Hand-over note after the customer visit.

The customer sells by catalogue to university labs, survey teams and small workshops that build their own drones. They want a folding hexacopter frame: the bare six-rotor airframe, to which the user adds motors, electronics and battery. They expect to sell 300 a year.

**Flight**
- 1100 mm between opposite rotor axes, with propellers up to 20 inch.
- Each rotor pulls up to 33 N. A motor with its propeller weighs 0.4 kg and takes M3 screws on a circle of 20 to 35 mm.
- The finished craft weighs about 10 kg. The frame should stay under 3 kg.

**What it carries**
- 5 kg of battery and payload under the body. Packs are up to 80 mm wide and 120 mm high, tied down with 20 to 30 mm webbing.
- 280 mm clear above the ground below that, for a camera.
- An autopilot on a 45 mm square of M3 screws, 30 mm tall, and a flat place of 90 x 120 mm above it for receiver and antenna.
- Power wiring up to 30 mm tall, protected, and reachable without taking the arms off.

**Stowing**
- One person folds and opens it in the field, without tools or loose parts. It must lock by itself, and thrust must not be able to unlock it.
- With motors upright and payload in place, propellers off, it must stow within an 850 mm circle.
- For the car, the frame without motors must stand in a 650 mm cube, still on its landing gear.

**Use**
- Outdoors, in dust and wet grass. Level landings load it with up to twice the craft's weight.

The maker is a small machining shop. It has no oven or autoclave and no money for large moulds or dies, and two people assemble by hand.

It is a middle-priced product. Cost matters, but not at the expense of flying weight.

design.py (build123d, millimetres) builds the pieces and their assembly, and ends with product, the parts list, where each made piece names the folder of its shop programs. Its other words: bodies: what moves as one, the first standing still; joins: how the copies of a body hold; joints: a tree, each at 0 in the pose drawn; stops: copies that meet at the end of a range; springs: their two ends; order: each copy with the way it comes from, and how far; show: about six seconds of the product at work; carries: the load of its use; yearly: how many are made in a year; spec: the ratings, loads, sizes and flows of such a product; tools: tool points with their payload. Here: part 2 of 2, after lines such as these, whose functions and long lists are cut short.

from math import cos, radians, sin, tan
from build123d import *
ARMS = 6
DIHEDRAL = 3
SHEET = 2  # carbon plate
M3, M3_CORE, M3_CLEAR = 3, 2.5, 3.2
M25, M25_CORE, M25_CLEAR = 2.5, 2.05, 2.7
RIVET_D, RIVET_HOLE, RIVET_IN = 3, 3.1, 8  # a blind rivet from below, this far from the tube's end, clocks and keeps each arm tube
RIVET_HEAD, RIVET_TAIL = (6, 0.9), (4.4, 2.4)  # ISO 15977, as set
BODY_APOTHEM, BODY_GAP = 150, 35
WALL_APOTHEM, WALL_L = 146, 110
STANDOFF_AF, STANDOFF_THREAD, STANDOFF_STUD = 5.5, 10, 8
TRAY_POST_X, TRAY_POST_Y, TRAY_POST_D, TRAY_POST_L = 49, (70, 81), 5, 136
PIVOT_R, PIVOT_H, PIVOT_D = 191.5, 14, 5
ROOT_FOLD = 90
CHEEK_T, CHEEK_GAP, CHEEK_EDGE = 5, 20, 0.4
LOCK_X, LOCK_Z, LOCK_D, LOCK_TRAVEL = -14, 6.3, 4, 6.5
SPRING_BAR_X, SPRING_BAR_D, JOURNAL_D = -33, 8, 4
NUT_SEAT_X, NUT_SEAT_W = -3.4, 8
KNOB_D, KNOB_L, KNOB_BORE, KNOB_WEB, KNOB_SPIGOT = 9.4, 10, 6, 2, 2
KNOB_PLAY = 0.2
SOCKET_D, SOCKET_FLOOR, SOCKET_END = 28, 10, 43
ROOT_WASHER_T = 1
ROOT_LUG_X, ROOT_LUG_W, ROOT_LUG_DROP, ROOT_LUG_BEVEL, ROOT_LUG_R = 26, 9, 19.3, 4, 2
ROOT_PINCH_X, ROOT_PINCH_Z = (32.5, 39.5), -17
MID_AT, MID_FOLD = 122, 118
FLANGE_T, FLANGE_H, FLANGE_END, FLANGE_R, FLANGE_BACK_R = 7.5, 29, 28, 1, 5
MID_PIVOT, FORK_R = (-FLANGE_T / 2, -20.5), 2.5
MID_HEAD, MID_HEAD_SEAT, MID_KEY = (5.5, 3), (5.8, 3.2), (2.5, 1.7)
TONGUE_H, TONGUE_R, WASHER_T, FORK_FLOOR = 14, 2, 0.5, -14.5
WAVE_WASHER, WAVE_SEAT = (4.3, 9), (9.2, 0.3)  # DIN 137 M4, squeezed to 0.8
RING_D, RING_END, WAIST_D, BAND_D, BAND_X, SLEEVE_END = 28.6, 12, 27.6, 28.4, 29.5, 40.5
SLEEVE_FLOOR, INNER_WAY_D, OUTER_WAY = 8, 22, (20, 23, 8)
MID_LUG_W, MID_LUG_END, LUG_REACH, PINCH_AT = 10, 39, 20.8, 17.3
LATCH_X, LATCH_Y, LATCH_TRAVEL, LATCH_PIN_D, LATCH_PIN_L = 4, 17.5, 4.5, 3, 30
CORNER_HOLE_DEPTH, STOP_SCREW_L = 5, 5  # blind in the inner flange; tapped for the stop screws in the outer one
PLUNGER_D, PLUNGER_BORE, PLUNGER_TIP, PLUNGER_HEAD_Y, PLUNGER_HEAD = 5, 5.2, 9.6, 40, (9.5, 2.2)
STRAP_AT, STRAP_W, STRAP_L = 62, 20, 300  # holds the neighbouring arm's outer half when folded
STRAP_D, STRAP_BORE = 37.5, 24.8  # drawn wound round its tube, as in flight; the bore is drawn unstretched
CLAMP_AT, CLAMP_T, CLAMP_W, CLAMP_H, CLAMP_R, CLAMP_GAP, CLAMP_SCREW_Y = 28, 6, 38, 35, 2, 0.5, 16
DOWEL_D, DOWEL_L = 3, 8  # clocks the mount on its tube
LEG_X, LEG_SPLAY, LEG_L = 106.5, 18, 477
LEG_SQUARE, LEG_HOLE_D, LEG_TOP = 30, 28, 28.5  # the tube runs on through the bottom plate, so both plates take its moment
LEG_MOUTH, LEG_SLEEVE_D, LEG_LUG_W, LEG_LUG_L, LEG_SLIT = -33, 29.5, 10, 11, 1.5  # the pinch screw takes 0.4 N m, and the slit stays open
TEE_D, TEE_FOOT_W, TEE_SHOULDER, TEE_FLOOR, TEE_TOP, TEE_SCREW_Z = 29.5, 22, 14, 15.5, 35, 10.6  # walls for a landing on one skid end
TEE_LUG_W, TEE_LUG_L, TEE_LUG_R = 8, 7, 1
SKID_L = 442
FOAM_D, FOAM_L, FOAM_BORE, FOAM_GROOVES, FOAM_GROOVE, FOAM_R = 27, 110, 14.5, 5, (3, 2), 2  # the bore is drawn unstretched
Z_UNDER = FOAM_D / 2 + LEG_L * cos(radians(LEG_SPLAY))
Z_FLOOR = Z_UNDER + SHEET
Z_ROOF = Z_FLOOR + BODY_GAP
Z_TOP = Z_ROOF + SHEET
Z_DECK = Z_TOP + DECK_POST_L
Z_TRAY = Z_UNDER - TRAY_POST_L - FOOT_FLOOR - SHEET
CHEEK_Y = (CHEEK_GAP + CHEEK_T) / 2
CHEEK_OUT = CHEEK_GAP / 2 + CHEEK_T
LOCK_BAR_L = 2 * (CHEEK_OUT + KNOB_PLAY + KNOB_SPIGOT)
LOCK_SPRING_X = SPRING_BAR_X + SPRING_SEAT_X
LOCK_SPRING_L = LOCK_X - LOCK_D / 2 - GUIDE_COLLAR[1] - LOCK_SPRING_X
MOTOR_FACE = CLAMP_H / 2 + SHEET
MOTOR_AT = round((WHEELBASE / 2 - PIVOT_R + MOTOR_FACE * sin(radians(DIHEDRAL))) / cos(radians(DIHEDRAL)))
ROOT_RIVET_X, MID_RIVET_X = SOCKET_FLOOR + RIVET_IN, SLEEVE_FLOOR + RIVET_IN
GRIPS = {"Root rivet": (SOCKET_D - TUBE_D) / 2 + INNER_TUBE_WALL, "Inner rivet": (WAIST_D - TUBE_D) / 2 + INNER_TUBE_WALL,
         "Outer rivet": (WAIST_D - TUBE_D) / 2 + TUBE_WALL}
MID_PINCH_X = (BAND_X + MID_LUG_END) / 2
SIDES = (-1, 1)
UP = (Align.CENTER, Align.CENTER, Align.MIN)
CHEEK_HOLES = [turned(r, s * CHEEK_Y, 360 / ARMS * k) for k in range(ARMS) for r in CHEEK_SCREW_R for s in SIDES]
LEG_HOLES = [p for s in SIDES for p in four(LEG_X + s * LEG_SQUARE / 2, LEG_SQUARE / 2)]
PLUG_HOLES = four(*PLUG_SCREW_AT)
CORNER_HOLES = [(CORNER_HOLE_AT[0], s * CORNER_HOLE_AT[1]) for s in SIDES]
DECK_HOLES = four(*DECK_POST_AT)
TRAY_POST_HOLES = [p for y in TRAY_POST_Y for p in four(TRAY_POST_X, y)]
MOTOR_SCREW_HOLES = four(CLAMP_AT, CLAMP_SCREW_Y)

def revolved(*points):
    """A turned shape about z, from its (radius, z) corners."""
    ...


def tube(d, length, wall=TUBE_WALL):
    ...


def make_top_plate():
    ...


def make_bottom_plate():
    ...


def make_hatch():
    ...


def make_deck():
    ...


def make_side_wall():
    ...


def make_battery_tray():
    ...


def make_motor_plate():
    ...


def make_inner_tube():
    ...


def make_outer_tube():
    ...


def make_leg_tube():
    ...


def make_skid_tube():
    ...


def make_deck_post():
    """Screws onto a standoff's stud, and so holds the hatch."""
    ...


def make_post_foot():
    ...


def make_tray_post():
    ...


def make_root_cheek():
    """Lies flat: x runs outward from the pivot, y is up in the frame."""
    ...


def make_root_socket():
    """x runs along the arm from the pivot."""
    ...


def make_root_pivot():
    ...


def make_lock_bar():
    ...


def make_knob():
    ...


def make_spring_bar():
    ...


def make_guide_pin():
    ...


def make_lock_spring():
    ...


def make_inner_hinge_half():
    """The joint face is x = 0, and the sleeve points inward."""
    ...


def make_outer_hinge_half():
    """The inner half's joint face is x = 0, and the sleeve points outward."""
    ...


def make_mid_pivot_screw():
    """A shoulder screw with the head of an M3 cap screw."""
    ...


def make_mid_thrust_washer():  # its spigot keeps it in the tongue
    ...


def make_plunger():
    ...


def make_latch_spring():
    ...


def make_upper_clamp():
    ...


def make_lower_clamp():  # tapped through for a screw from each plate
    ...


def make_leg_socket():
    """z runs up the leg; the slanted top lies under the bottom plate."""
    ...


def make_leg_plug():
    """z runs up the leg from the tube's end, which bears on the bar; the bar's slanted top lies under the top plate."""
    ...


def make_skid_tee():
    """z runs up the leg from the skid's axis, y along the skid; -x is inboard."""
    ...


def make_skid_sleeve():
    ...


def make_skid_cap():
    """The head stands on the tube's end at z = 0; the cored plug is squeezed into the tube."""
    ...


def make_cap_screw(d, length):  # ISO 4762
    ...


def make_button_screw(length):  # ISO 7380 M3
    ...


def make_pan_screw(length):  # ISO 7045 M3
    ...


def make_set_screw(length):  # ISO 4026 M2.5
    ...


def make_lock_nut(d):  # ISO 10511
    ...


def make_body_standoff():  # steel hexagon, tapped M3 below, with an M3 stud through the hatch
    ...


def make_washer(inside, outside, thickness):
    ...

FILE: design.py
def make_stow_strap():  # wound up
    return tube(STRAP_D, STRAP_W, (STRAP_D - STRAP_BORE) / 2)


def make_dowel(d, length):  # ISO 2338, ISO 8734
    with BuildPart() as pin:
        Cylinder(d / 2, length, align=UP)
        chamfer(pin.edges().filter_by(GeomType.CIRCLE), 0.3)
    return pin.part


def make_blind_rivet(grip):  # the head bears at z = 0
    r, (head_d, head_t), (tail_d, tail_l) = RIVET_D / 2, RIVET_HEAD, RIVET_TAIL
    return revolved((r - 0.6, head_t), (r + 0.3, head_t - 0.15), (head_d / 2, 0.2), (head_d / 2, 0), (r, 0), (r, -grip - 0.1), (tail_d / 2, -grip - 0.25),
                    (tail_d / 2, -grip - tail_l / 2), (r, -grip - tail_l), (r - 0.6, -grip - tail_l))


# ================================================================ places
FLIP = Rot(180, 0, 0)
TO_X, TO_BACK = Rot(0, 90, 0), Rot(0, -90, 0)  # a piece's z along +x, along -x
TO_Y = {1: Rot(-90, 0, 0), -1: Rot(90, 0, 0)}  # along +y, along -y
PIVOTS = [Rot(0, 0, 360 / ARMS * k) * Pos(PIVOT_R, 0, Z_FLOOR + PIVOT_H) for k in range(ARMS)]
LOCKS = [pivot * Pos(LOCK_X, 0, LOCK_Z) for pivot in PIVOTS]
ROOTS = [pivot * Rot(0, -DIHEDRAL, 0) for pivot in PIVOTS]
MIDS = [root * Pos(MID_AT, 0, 0) for root in ROOTS]
MOUNTS = [root * Pos(MOTOR_AT, 0, 0) for root in ROOTS]
WALLS = [Rot(0, 0, 360 / ARMS * k + 120) * Pos(0, SHEET / 2 - WALL_APOTHEM, Z_FLOOR + BODY_GAP / 2) * TO_Y[-1] for k in range(ARMS)]
HIPS = [Rot(0, 0, a) * Pos(LEG_X, 0, Z_UNDER) * Rot(0, -LEG_SPLAY, 0) for a in (0, 180)]
TEES = [hip * Pos(0, 0, -LEG_L) for hip in HIPS]

if __name__ == "__main__":
    wall, motor_plate, upper_clamp, lower_clamp = make_side_wall(), make_motor_plate(), make_upper_clamp(), make_lower_clamp()
    standoff, deck_post, tray_post, post_foot = make_body_standoff(), make_deck_post(), make_tray_post(), make_post_foot()
    cheek, socket, root_pivot, lock_bar, knob = make_root_cheek(), make_root_socket(), make_root_pivot(), make_lock_bar(), make_knob()
    spring_bar, guide_pin, lock_spring = make_spring_bar(), make_guide_pin(), make_lock_spring()
    inner_half, outer_half, mid_pivot, thrust_washer = make_inner_hinge_half(), make_outer_hinge_half(), make_mid_pivot_screw(), make_mid_thrust_washer()
    plunger, latch_spring, latch_pin = make_plunger(), make_latch_spring(), make_dowel(LATCH_PIN_D, LATCH_PIN_L)
    inner_tube, outer_tube, leg_tube, skid_tube = make_inner_tube(), make_outer_tube(), make_leg_tube(), make_skid_tube()
    leg_socket, leg_plug, tee, sleeve, cap = make_leg_socket(), make_leg_plug(), make_skid_tee(), make_skid_sleeve(), make_skid_cap()
    cap_m25x8, cap_m25x10 = make_cap_screw(M25, 8), make_cap_screw(M25, 10)
    cap_m3x8, cap_m3x20, pan_m3x6, stop_screw = make_cap_screw(M3, 8), make_cap_screw(M3, 20), make_pan_screw(6), make_set_screw(STOP_SCREW_L)
    button_m3x8, button_m3x12, button_m3x25 = make_button_screw(8), make_button_screw(12), make_button_screw(25)
    nut_m25, nut_m3, dowel = make_lock_nut(M25), make_lock_nut(M3), make_dowel(DOWEL_D, DOWEL_L)
    washer_m3, washer_m5, wave_washer = make_washer(3.2, 7, WASHER_T), make_washer(5.3, 10, ROOT_WASHER_T), make_washer(*WAVE_WASHER, WASHER_T)
    root_rivet, inner_rivet, outer_rivet = [make_blind_rivet(grip) for grip in GRIPS.values()]
    stow_strap = make_stow_strap()

    assembly = Compound(children=[
        Pos(0, 0, Z_UNDER) * make_bottom_plate(),  # Bottom plate-1
        Pos(0, 0, Z_ROOF) * make_top_plate(),  # Top plate-1
        Pos(0, 0, Z_ROOF) * make_hatch(),  # Hatch-1
        Pos(0, 0, Z_DECK) * make_deck(),  # Deck-1
        Pos(0, 0, Z_TRAY) * make_battery_tray(),  # Battery tray-1
        *[place * wall for place in WALLS],  # Side wall
        *[Pos(x, y, Z_FLOOR) * standoff for x, y in DECK_HOLES],  # Body standoff
        *[Pos(x, y, Z_UNDER) * FLIP * button_m3x8 for x, y in DECK_HOLES],  # Standoff screw
        *[Pos(x, y, Z_TOP) * deck_post for x, y in DECK_HOLES],  # Deck post
        *[Pos(x, y, Z_DECK + SHEET) * button_m3x12 for x, y in DECK_HOLES],  # Deck screw
        *[Pos(x, y, Z_UNDER - TRAY_POST_L) * tray_post for x, y in TRAY_POST_HOLES],  # Tray post
        *[Pos(x, y, Z_TRAY + SHEET) * post_foot for x, y in TRAY_POST_HOLES],  # Post foot
        *[Pos(x, y, Z_FLOOR) * button_m3x8 for x, y in TRAY_POST_HOLES],  # Tray post screw
        *[Pos(x, y, Z_TRAY) * FLIP * button_m3x12 for x, y in TRAY_POST_HOLES],  # Tray screw
        *[Pos(x, y, Z_TOP) * cap_m3x8 for x, y in CHEEK_HOLES],  # Top screw
        *[Pos(x, y, Z_UNDER) * FLIP * cap_m3x8 for x, y in CHEEK_HOLES],  # Bottom screw

        *[pivot * Pos(0, s * CHEEK_Y, 0) * TO_Y[-1] * cheek for pivot in PIVOTS for s in SIDES],  # Root cheek
        *[pivot * Pos(0, -CHEEK_OUT, 0) * TO_Y[1] * root_pivot for pivot in PIVOTS],  # Root pivot
        *[pivot * TO_Y[s] * Pos(0, 0, CHEEK_GAP / 2 - ROOT_WASHER_T) * washer_m5 for pivot in PIVOTS for s in SIDES],  # Root thrust washer
        *[pivot * Pos(0, CHEEK_OUT, 0) * TO_Y[1] * washer_m3 for pivot in PIVOTS],  # Root pivot washer
        *[pivot * Pos(0, CHEEK_OUT + WASHER_T, 0) * TO_Y[1] * pan_m3x6 for pivot in PIVOTS],  # Root pivot screw
        *[pivot * Pos(SPRING_BAR_X, 0, LOCK_Z) * TO_Y[1] * spring_bar for pivot in PIVOTS],  # Spring bar
        *[pivot * Pos(LOCK_SPRING_X, 0, LOCK_Z) * TO_X * lock_spring for pivot in PIVOTS],  # Lock spring
        *[lock * TO_Y[1] * lock_bar for lock in LOCKS],  # Lock bar
        *[lock * Pos(-LOCK_D / 2, 0, 0) * TO_BACK * guide_pin for lock in LOCKS],  # Guide pin
        *[pivot * Pos(SPRING_BAR_X + NUT_SEAT_X, 0, LOCK_Z) * TO_BACK * nut_m25 for pivot in PIVOTS],  # Lock stop nut
        *[lock * TO_Y[s] * Pos(0, 0, CHEEK_OUT + KNOB_PLAY) * knob for lock in LOCKS for s in SIDES],  # Knob
        *[lock * TO_Y[s] * Pos(0, 0, LOCK_BAR_L / 2 + KNOB_WEB) * cap_m25x8 for lock in LOCKS for s in SIDES],  # Knob screw

        *[root * socket for root in ROOTS],  # Root socket
        *[root * Pos(x, -ROOT_LUG_W / 2, ROOT_PINCH_Z) * TO_Y[-1] * cap_m25x8 for root in ROOTS for x in ROOT_PINCH_X],  # Root pinch screw
        *[root * Pos(SOCKET_FLOOR, 0, 0) * TO_X * inner_tube for root in ROOTS],  # Inner tube
        *[root * Pos(STRAP_AT - STRAP_W / 2, 0, 0) * TO_X * stow_strap for root in ROOTS],  # Stow strap
        *[root * Pos(ROOT_RIVET_X, 0, -SOCKET_D / 2) * FLIP * root_rivet for root in ROOTS],  # Root rivet
        *[mid * Pos(-MID_RIVET_X, 0, -WAIST_D / 2) * FLIP * inner_rivet for mid in MIDS],  # Inner rivet
        *[mid * inner_half for mid in MIDS],  # Inner hinge half
        *[mid * Pos(s * MID_PINCH_X, -PINCH_AT, MID_LUG_W / 2) * cap_m25x10 for mid in MIDS for s in SIDES],  # Mid pinch screw
        *[mid * Pos(*MID_PIVOT, FLANGE_H / 2 - MID_HEAD_SEAT[1]) * mid_pivot for mid in MIDS],  # Mid pivot screw
        *[mid * Pos(*MID_PIVOT, -FLANGE_H / 2) * FLIP * nut_m3 for mid in MIDS],  # Mid pivot nut

        *[mid * outer_half for mid in MIDS],  # Outer hinge half
        *[mid * Pos(*MID_PIVOT, -TONGUE_H / 2) * thrust_washer for mid in MIDS],  # Mid thrust washer
        *[mid * Pos(*MID_PIVOT, TONGUE_H / 2 - WAVE_SEAT[1]) * wave_washer for mid in MIDS],  # Mid wave washer
        *[mid * Pos(STOP_SCREW_L, y, z) * TO_X * stop_screw for mid in MIDS for y, z in CORNER_HOLES],  # Mid stop screw
        *[mid * Pos(LATCH_X, PLUNGER_HEAD_Y, 0) * TO_Y[-1] * plunger for mid in MIDS],  # Plunger
        *[mid * Pos(LATCH_X, FLANGE_END, 0) * TO_Y[1] * latch_spring for mid in MIDS],  # Latch spring
        *[mid * Pos(LATCH_X, LATCH_Y, -LATCH_PIN_L / 2) * latch_pin for mid in MIDS],  # Latch pin
        *[mid * Pos(SLEEVE_FLOOR, 0, 0) * TO_X * outer_tube for mid in MIDS],  # Outer tube
        *[mid * Pos(MID_RIVET_X, 0, -WAIST_D / 2) * FLIP * outer_rivet for mid in MIDS],  # Outer rivet
        *[mount * Pos(-CLAMP_AT, 0, -CLAMP_H / 2) * dowel for mount in MOUNTS],  # Mount dowel
        *[mount * Pos(s * CLAMP_AT, 0, 0) * TO_X * Rot(0, 0, -90) * lower_clamp for mount in MOUNTS for s in SIDES],  # Lower clamp
        *[mount * Pos(s * CLAMP_AT, 0, 0) * TO_X * Rot(0, 0, 90) * upper_clamp for mount in MOUNTS for s in SIDES],  # Upper clamp
        *[mount * Pos(0, 0, z) * motor_plate for mount in MOUNTS for z in (-MOTOR_FACE, CLAMP_H / 2)],  # Motor plate
        *[mount * Pos(x, y, MOTOR_FACE) * button_m3x25 for mount in MOUNTS for x, y in MOTOR_SCREW_HOLES],  # Clamp screw
        *[mount * Pos(x, y, -MOTOR_FACE) * FLIP * button_m3x8 for mount in MOUNTS for x, y in MOTOR_SCREW_HOLES],  # Mount screw

        *[hip * leg_socket for hip in HIPS],  # Leg socket
        *[Pos(x, y, Z_FLOOR) * cap_m3x8 for x, y in LEG_HOLES],  # Leg socket screw
        *[hip * Pos(0, 0, LEG_TOP) * leg_plug for hip in HIPS],  # Leg plug
        *[Pos(x, y, Z_TOP) * button_m3x8 for x, y in PLUG_HOLES],  # Leg plug screw
        *[hip * Pos(PINCH_AT, -LEG_LUG_W / 2, LEG_MOUTH + LEG_LUG_L / 2) * TO_Y[-1] * cap_m25x10 for hip in HIPS],  # Leg pinch screw
        *[place * Pos(0, 0, TEE_FLOOR) * leg_tube for place in TEES],  # Leg tube
        *[place * tee for place in TEES],  # Skid tee
        *[place * Pos(-TEE_LUG_W / 2, PINCH_AT, TEE_TOP - TEE_LUG_L / 2) * TO_BACK * cap_m25x8 for place in TEES],  # Tee pinch screw
        *[place * Pos(-TEE_FOOT_W / 2, 0, TEE_SCREW_Z) * TO_BACK * cap_m3x20 for place in TEES],  # Skid screw

        *[place * Pos(0, -SKID_L / 2, 0) * TO_Y[1] * skid_tube for place in TEES],  # Skid tube
        *[place * TO_Y[s] * Pos(0, 0, SKID_L / 2 - FOAM_L) * sleeve for place in TEES for s in SIDES],  # Skid sleeve
        *[place * TO_Y[s] * Pos(0, 0, SKID_L / 2) * cap for place in TEES for s in SIDES],  # Skid cap
    ])


# ================================================================ the product
def point(place, x=0, y=0, z=0):
    return [round(v, 4) for v in (place * Pos(x, y, z)).position]


def way(place, x=0, y=0, z=0):
    return [round(v, 6) for v in (place * Pos(x, y, z)).position - place.position]


def of(name, k, each=1):
    """The copies of a piece that belong to arm or leg k."""
    return [f"{name}-{k * each + n + 1}" for n in range(each)]


def every(name, count):
    return of(name, 0, count)


def put(copies, side, travel):
    return {"put": copies if isinstance(copies, list) else [copies], "from": side, "travel": travel}


def made(name, material, finish):
    return {name: {"folder": name.lower().replace(" ", "_"), "material": material, "finish": finish}}


# The plates are 2 mm quasi-isotropic 3K carbon-epoxy (45 GPa, 500 MPa) and the tubes roll-wrapped carbon-epoxy (85 GPa, 550 MPa).
LAMINATE, LAMINATE_STOCK = "phenolic laminate", "quasi-isotropic 3K carbon-epoxy plate"
ALUMINIUM, BRASS, STAINLESS, STEEL, ACETAL = "aluminium 6061-T6", "brass C360", "stainless steel 303", "alloy steel 42CrMo4", "acetal (POM)"
CARBON, BLACK, RED = "#414146 plastic", "#1c1c20 anodised", "#c0141e anodised"
pieces = {}
for name in "Bottom plate", "Top plate", "Hatch", "Deck", "Battery tray", "Side wall", "Motor plate", "Inner tube", "Outer tube", "Leg tube", "Skid tube":
    pieces |= made(name, LAMINATE, CARBON)
for name in ("Deck post", "Tray post", "Post foot", "Root cheek", "Root socket", "Spring bar", "Inner hinge half", "Outer hinge half",
             "Upper clamp", "Lower clamp", "Leg socket", "Leg plug", "Skid tee"):
    pieces |= made(name, ALUMINIUM, BLACK)
for name in "Root pivot", "Lock bar":  # bar bought quenched and tempered, under brass plating
    pieces |= made(name, STEEL, "brass")
for name in "Lock spring", "Latch spring":
    pieces |= made(name, "stainless steel 304", "stainless steel")
pieces |= made("Guide pin", BRASS, "brass") | made("Knob", ALUMINIUM, RED) | made("Plunger", STAINLESS, "stainless steel")
pieces |= made("Mid pivot screw", STEEL, "blackened steel")  # bar bought quenched and tempered
pieces |= made("Mid thrust washer", ACETAL, "black plastic")
pieces |= made("Skid sleeve", "foam", "black foam") | made("Skid cap", "rubber EPDM", "dark grey rubber")
# Every screw without a lock nut goes in with medium threadlocker, but the deck's screws and posts, which open the hatch
# Latch pins, their slots and hooks, and lock bars, their slots and heels get a lasting PTFE grease
for standard, finish, names in [
    ("ISO4762 M2.5x8", "blackened steel", ["Knob screw", "Root pinch screw", "Tee pinch screw"]),
    ("ISO4762 M2.5x10", "blackened steel", ["Mid pinch screw", "Leg pinch screw"]),
    ("ISO4762 M3x8", "blackened steel", ["Top screw", "Bottom screw", "Leg socket screw"]),
    ("ISO4762 M3x20", "blackened steel", ["Skid screw"]),
    ("ISO7380 M3x8", "blackened steel", ["Standoff screw", "Leg plug screw", "Tray post screw", "Mount screw"]),
    ("ISO7380 M3x12", "blackened steel", ["Deck screw", "Tray screw"]),
    ("ISO7380 M3x25", "blackened steel", ["Clamp screw"]),
    (f"ISO4026 M2.5x{STOP_SCREW_L}", "blackened steel", ["Mid stop screw"]),
    ("ISO7045 M3x6", "stainless steel", ["Root pivot screw"]),
    ("ISO7089 M3", "stainless steel", ["Root pivot washer"]),
    ("ISO10511 M2.5", "stainless steel", ["Lock stop nut"]),
    ("ISO10511 M3", "stainless steel", ["Mid pivot nut"]),
    (f"ISO2338 {DOWEL_D}x{DOWEL_L}", "stainless steel", ["Mount dowel"]),
    ("NYLON M5", "black plastic", ["Root thrust washer"]),
    ("DIN137 M4", "blackened steel", ["Mid wave washer"]),
]:
    pieces |= {name: {"bought": standard, "finish": finish} for name in names}
pieces["Latch pin"] = {"bought": f"hardened dowel pin ISO 8734 {LATCH_PIN_D} m6 x {LATCH_PIN_L}", "finish": "stainless steel",
                       "material": "stainless steel 420", "grams": 1.6}
for name, grip in GRIPS.items():
    pieces[name] = {"bought": f"blind rivet ISO 15977 {RIVET_D} x 6, on a grip of {grip:.1f}", "finish": BLACK,
                    "material": "aluminium 5052-H32", "grams": 0.3, "set": True}
pieces["Stow strap"] = {"bought": f"hook-and-loop cable tie with eyelet, {STRAP_W} x {STRAP_L}", "finish": "black foam",
                        "material": "foam", "grams": 3}  # foam stands in for the nylon pile
pieces["Body standoff"] = {
    "bought": f"hexagon standoff M3 x {BODY_GAP}, male-female", "finish": "blackened steel", "material": "free-cutting steel 11SMnPb30", "grams": 7,
    "threads": [{"male": False, "d": M3, "pitch": 0.5, "from": [0, 0, 0], "to": [0, 0, STANDOFF_THREAD]},
                {"male": True, "d": M3, "pitch": 0.5, "from": [0, 0, BODY_GAP], "to": [0, 0, BODY_GAP + STANDOFF_STUD]}]}

ABOVE, BELOW = [0, 0, 1], [0, 0, -1]
OVER_A_LEG = (0, ARMS // 2)
bodies, joins, joints, stops, springs, arm_steps = {"frame": ["Bottom plate-1"]}, [], [], [], [], []

for k, (pivot, lock, root, mid) in enumerate(zip(PIVOTS, LOCKS, ROOTS, MIDS)):
    n, neighbour = k + 1, (k - 1) % ARMS + 1
    cheeks, plates, clamps = of("Root cheek", k, 2), of("Motor plate", k, 2), of("Lower clamp", k, 2) + of("Upper clamp", k, 2)
    inner_pinch, outer_pinch = of("Mid pinch screw", k, 2)
    washers, stop_screws, rivets = of("Root thrust washer", k, 2), of("Mid stop screw", k, 2), [f"{name}-{n}" for name in GRIPS]
    bodies[f"lock {n}"] = [f"Lock bar-{n}", f"Guide pin-{n}", f"Lock stop nut-{n}", *of("Knob", k, 2), *of("Knob screw", k, 2)]
    bodies[f"inner arm {n}"] = [f"Root socket-{n}", *of("Root pinch screw", k, 2), f"Inner tube-{n}", f"Inner hinge half-{n}", inner_pinch,
                                f"Mid pivot screw-{n}", f"Mid pivot nut-{n}", *rivets[:2], f"Stow strap-{n}"]
    bodies[f"outer arm {n}"] = [f"Outer hinge half-{n}", outer_pinch, f"Latch spring-{n}", f"Outer tube-{n}", rivets[2], *clamps, *plates, f"Mount dowel-{n}",
                                f"Mid thrust washer-{n}", f"Mid wave washer-{n}", *stop_screws, *of("Mount screw", k, 4), *of("Clamp screw", k, 4)]
    bodies[f"latch {n}"] = [f"Plunger-{n}", f"Latch pin-{n}"]

    joins += [[f"Spring bar-{n}", cheek, "press"] for cheek in cheeks]  # the fit only stops it turning: its shoulders shut it in between the cheeks
    joins += [[f"Guide pin-{n}", f"Lock bar-{n}", "press"], [f"Latch pin-{n}", f"Plunger-{n}", "press"]]  # its spring also keeps the guide pin seated
    joins += [[f"{holder}-{n}", f"Inner tube-{n}", "clamp"] for holder in ("Root socket", "Inner hinge half")]
    joins += [[holder, f"Outer tube-{n}", "clamp"] for holder in (f"Outer hinge half-{n}", *clamps)]
    joins += [[rivet, f"{tube_name}-{n}", "stake"] for rivet, tube_name in zip(rivets, ("Inner tube", "Inner tube", "Outer tube"))]
    joins += [[f"Stow strap-{n}", f"Inner tube-{n}", "press"]]
    joins += [[f"Mid thrust washer-{n}", f"Outer hinge half-{n}", "press"], [f"Mount dowel-{n}", clamps[0], "press"]]

    # An arm over a leg meets it at 83 degrees, and hangs straight down only with its outer half folded aside.
    # An outer half folds to 117 degrees beside a straight neighbour; only the last degree needs that one folded too
    # The stop nut is set with the bar just on the heel, so that the spring can't drive it deeper while thrust bends the arm.
    # The stop screws are set until the latch pin just drops behind both hooks, with 0.05 of play; they take up tolerance and wear.
    # Folded, an arm hangs by its weight, and an outer half stays by its wave washer's friction, about 0.45 N m, until it is strapped.
    before_root = {f"root lock {n}": LOCK_TRAVEL} | ({f"mid latch {n}": LATCH_TRAVEL, f"mid fold {n}": 90} if k in OVER_A_LEG else {})
    joints += [
        {"name": f"root lock {n}", "type": "slide", "on": "frame", "moves": f"lock {n}", "at": point(lock), "axis": way(lock, x=-1), "range": [0, LOCK_TRAVEL]},
        {"name": f"root fold {n}", "type": "hinge", "on": "frame", "moves": f"inner arm {n}", "at": point(pivot), "axis": way(pivot, y=1),
         "range": [0, ROOT_FOLD], "after": before_root, "holds_by": [f"Lock bar-{n}", f"Root socket-{n}"]},
        {"name": f"mid fold {n}", "type": "hinge", "on": f"inner arm {n}", "moves": f"outer arm {n}", "at": point(mid, *MID_PIVOT), "axis": way(mid, z=-1),
         "range": [0, MID_FOLD], "after": {f"mid latch {n}": LATCH_TRAVEL, f"mid latch {neighbour}": LATCH_TRAVEL, f"mid fold {neighbour}": 90},
         "holds_by": [f"Latch pin-{n}", f"Inner hinge half-{n}"]},
        {"name": f"mid latch {n}", "type": "slide", "on": f"outer arm {n}", "moves": f"latch {n}", "at": point(mid, LATCH_X, LATCH_Y), "axis": way(mid, y=-1),
         "range": [0, LATCH_TRAVEL]},
    ]
    stops += [
        {"joint": f"root lock {n}", "at": 0, "between": [f"Lock stop nut-{n}", f"Spring bar-{n}"]},
        {"joint": f"root lock {n}", "at": LOCK_TRAVEL, "between": [f"Guide pin-{n}", f"Spring bar-{n}"]},
        {"joint": f"root fold {n}", "at": 0, "between": [f"Root socket-{n}", cheeks[0]]},
        {"joint": f"root fold {n}", "at": ROOT_FOLD, "between": [f"Root socket-{n}", cheeks[0]]},
        {"joint": f"mid fold {n}", "at": 0, "between": [stop_screws[1], f"Inner hinge half-{n}"]},
        {"joint": f"mid fold {n}", "at": MID_FOLD, "between": [plates[1], f"Inner hinge half-{neighbour}"]},
        {"joint": f"mid latch {n}", "at": 0, "between": [f"Latch pin-{n}", f"Outer hinge half-{n}"]},
        {"joint": f"mid latch {n}", "at": LATCH_TRAVEL, "between": [f"Latch pin-{n}", f"Outer hinge half-{n}"]},
    ]
    springs += [
        {"copy": f"Lock spring-{n}", "from": ["frame", point(pivot, LOCK_SPRING_X, 0, LOCK_Z)], "to": [f"lock {n}", point(pivot, LOCK_SPRING_X + LOCK_SPRING_L, 0, LOCK_Z)]},
        {"copy": f"Latch spring-{n}", "from": [f"outer arm {n}", point(mid, LATCH_X, FLANGE_END)], "to": [f"latch {n}", point(mid, LATCH_X, PLUNGER_HEAD_Y)]},
    ]

    inward, left, right = way(pivot, x=-1), way(pivot, y=1), way(pivot, y=-1)
    along, over, under = way(root, x=1), way(root, z=1), way(root, z=-1)
    drawn_back = {copy: way(lock, x=-LOCK_TRAVEL) for copy in bodies[f"lock {n}"][:3]}
    pressed = {copy: way(mid, y=-LATCH_TRAVEL) for copy in bodies[f"latch {n}"]}
    arm_steps += [
        {"group": f"lock {n}", "steps": [
            {"put": [f"Lock bar-{n}"]}, put(f"Guide pin-{n}", inward, 10), put(f"Lock spring-{n}", inward, 30), put(f"Spring bar-{n}", inward, 20),
            put(f"Lock stop nut-{n}", inward, 10)]},
        {"group": f"mid hinge {n}", "steps": [
            {"put": [f"Outer hinge half-{n}"]}, put(f"Mid thrust washer-{n}", under, 10), put(stop_screws, along, 10),
            put(f"Latch spring-{n}", left, 10), put(f"Plunger-{n}", left, 35), put(f"Latch pin-{n}", over, 32), put(f"Mid wave washer-{n}", over, 10),
            put(f"Inner hinge half-{n}", way(root, x=-1), 25) | {"aside": pressed}, put(f"Mid pivot screw-{n}", over, 40), put(f"Mid pivot nut-{n}", under, 10)]},
        {"group": f"outer tube {n}", "steps": [
            {"put": [clamps[0]]}, put(f"Mount dowel-{n}", over, 12), put(plates[0], under, 10), put(clamps[1], over, 10), put(of("Mount screw", k, 4), under, 12),
            put(f"Outer tube-{n}", over, 20), put(clamps[2:], over, 20), put(plates[1], over, 10), put(of("Clamp screw", k, 4), over, 30)]},
        {"group": f"arm {n}", "steps": [
            {"put": [cheeks[0]]}, put(f"@lock {n}", left, 15), put(f"Root pivot-{n}", right, 35), put(washers[0], left, 30),
            put(f"Root socket-{n}", left, 35) | {"aside": drawn_back}, put(washers[1], left, 10),
            put(cheeks[1], left, 15), put(f"Root pivot washer-{n}", left, 5), put(f"Root pivot screw-{n}", left, 10),
            *[put(of(name, k, 2)[i], side, 15) for name in ("Knob", "Knob screw") for i, side in enumerate((right, left))],
            put(f"Inner tube-{n}", along, 40), put(f"Stow strap-{n}", along, 70),
            put(f"@mid hinge {n}", along, 40), put(f"@outer tube {n}", along, 40), put(rivets, under, 10),
            put(of("Root pinch screw", k, 2), right, 12), put([inner_pinch, outer_pinch], over, 15)]},
        put(f"@arm {n}", ABOVE, 20), put(of("Bottom screw", k, 4), BELOW, 12),
    ]

leg_steps = []
for k, hip in enumerate(HIPS):
    n, sleeves, caps = k + 1, of("Skid sleeve", k, 2), of("Skid cap", k, 2)
    joins += [[f"Leg socket-{n}", f"Leg tube-{n}", "clamp"], [f"Skid tee-{n}", f"Leg tube-{n}", "clamp"], [f"Skid tee-{n}", f"Skid tube-{n}", "clamp"]]
    joins += [[soft, f"Skid tube-{n}", "press"] for soft in sleeves + caps]
    ends = [way(hip, y=s) for s in SIDES]
    leg_steps += [
        {"group": f"leg {n}", "steps": [
            {"put": [f"Skid tee-{n}"]}, put(f"Skid tube-{n}", ends[0], SKID_L / 2 + 20), put(f"Leg tube-{n}", way(hip, z=1), 25),
            put([f"Skid screw-{n}", f"Tee pinch screw-{n}"], way(hip, x=-1), 25),
            *[put(c, end, FOAM_L + 5) for c, end in zip(sleeves, ends)], *[put(c, end, 15) for c, end in zip(caps, ends)]]},
        put(f"@leg {n}", way(hip, z=-1), 70), put(f"Leg pinch screw-{n}", ends[0], 12),
    ]

order = [
    {"put": ["Bottom plate-1"]}, put(every("Leg socket", 2), BELOW, 10), put(every("Leg socket screw", 8), ABOVE, 12),
    put(every("Body standoff", 4), ABOVE, 12), put(every("Standoff screw", 4), BELOW, 12),
    put(every("Tray post", 8), BELOW, 10), put(every("Tray post screw", 8), ABOVE, 12),
    *arm_steps, put(every("Side wall", ARMS), ABOVE, 10),
    {"group": "top", "steps": [{"put": ["Top plate-1"]}, put(every("Leg plug", 2), BELOW, 10), put(every("Leg plug screw", 4), ABOVE, 12)]},
    put("@top", ABOVE, 40), put(every("Top screw", 4 * ARMS), ABOVE, 12),
    put("Hatch-1", ABOVE, 12), put(every("Deck post", 4), ABOVE, 12), put("Deck-1", ABOVE, 10), put(every("Deck screw", 4), ABOVE, 15),
    *leg_steps,
    put(every("Post foot", 8), BELOW, 10), put("Battery tray-1", BELOW, 10), put(every("Tray screw", 8), BELOW, 15),
]


def all_arms(joint, value):
    return {f"{joint} {k + 1}": value for k in range(ARMS)}


HUNG_BESIDE_LEG = 80
show = [
    {"move": all_arms("mid latch", LATCH_TRAVEL), "seconds": 0.3},
    {"move": all_arms("mid fold", MID_FOLD), "seconds": 1.4},
    {"move": all_arms("mid fold", 0), "seconds": 1.2},
    {"move": all_arms("mid latch", 0) | all_arms("root lock", LOCK_TRAVEL), "seconds": 0.3},
    {"move": all_arms("root fold", ROOT_FOLD) | {f"root fold {k + 1}": HUNG_BESIDE_LEG for k in OVER_A_LEG}, "seconds": 1.4},
    {"move": all_arms("root fold", 0), "seconds": 1.2},
    {"move": all_arms("root lock", 0), "seconds": 0.3},
]

ROTOR_THRUST = 33  # newtons: six rotors lift a 10 kg craft at twice its weight
MOTOR_KG, TRAY_KG = 0.4, 5  # the buyer's motor with its propeller; battery and payload

product = {
    "name": "Folding carbon hexacopter frame, 1100 mm",
    "yearly": 300,
    "pieces": pieces,
    "bodies": bodies,
    "joins": joins,
    "joints": joints,
    "stops": stops,
    "springs": springs,
    "order": order,
    "show": show,
    # The frame is sold without motors, speed controllers, wiring or battery: it has no drives and no cables.
    "tools": [*[{"on": of("Motor plate", k, 2)[1], "at": point(mount, z=MOTOR_FACE), "payload_kg": MOTOR_KG} for k, mount in enumerate(MOUNTS)],
              {"on": "Battery tray-1", "at": [0, 0, Z_TRAY + SHEET], "payload_kg": TRAY_KG}],
    "carries": [{"on": ["Battery tray-1"], "newtons": round(TRAY_KG * 9.81)}],
    "spec": {
        "grams": 2700,
        "loads": [{"on": "Motor plate-2", "newtons": ROTOR_THRUST, "way": way(MOUNTS[0], z=1), "at": point(MOUNTS[0], z=MOTOR_FACE)}],
    },
}
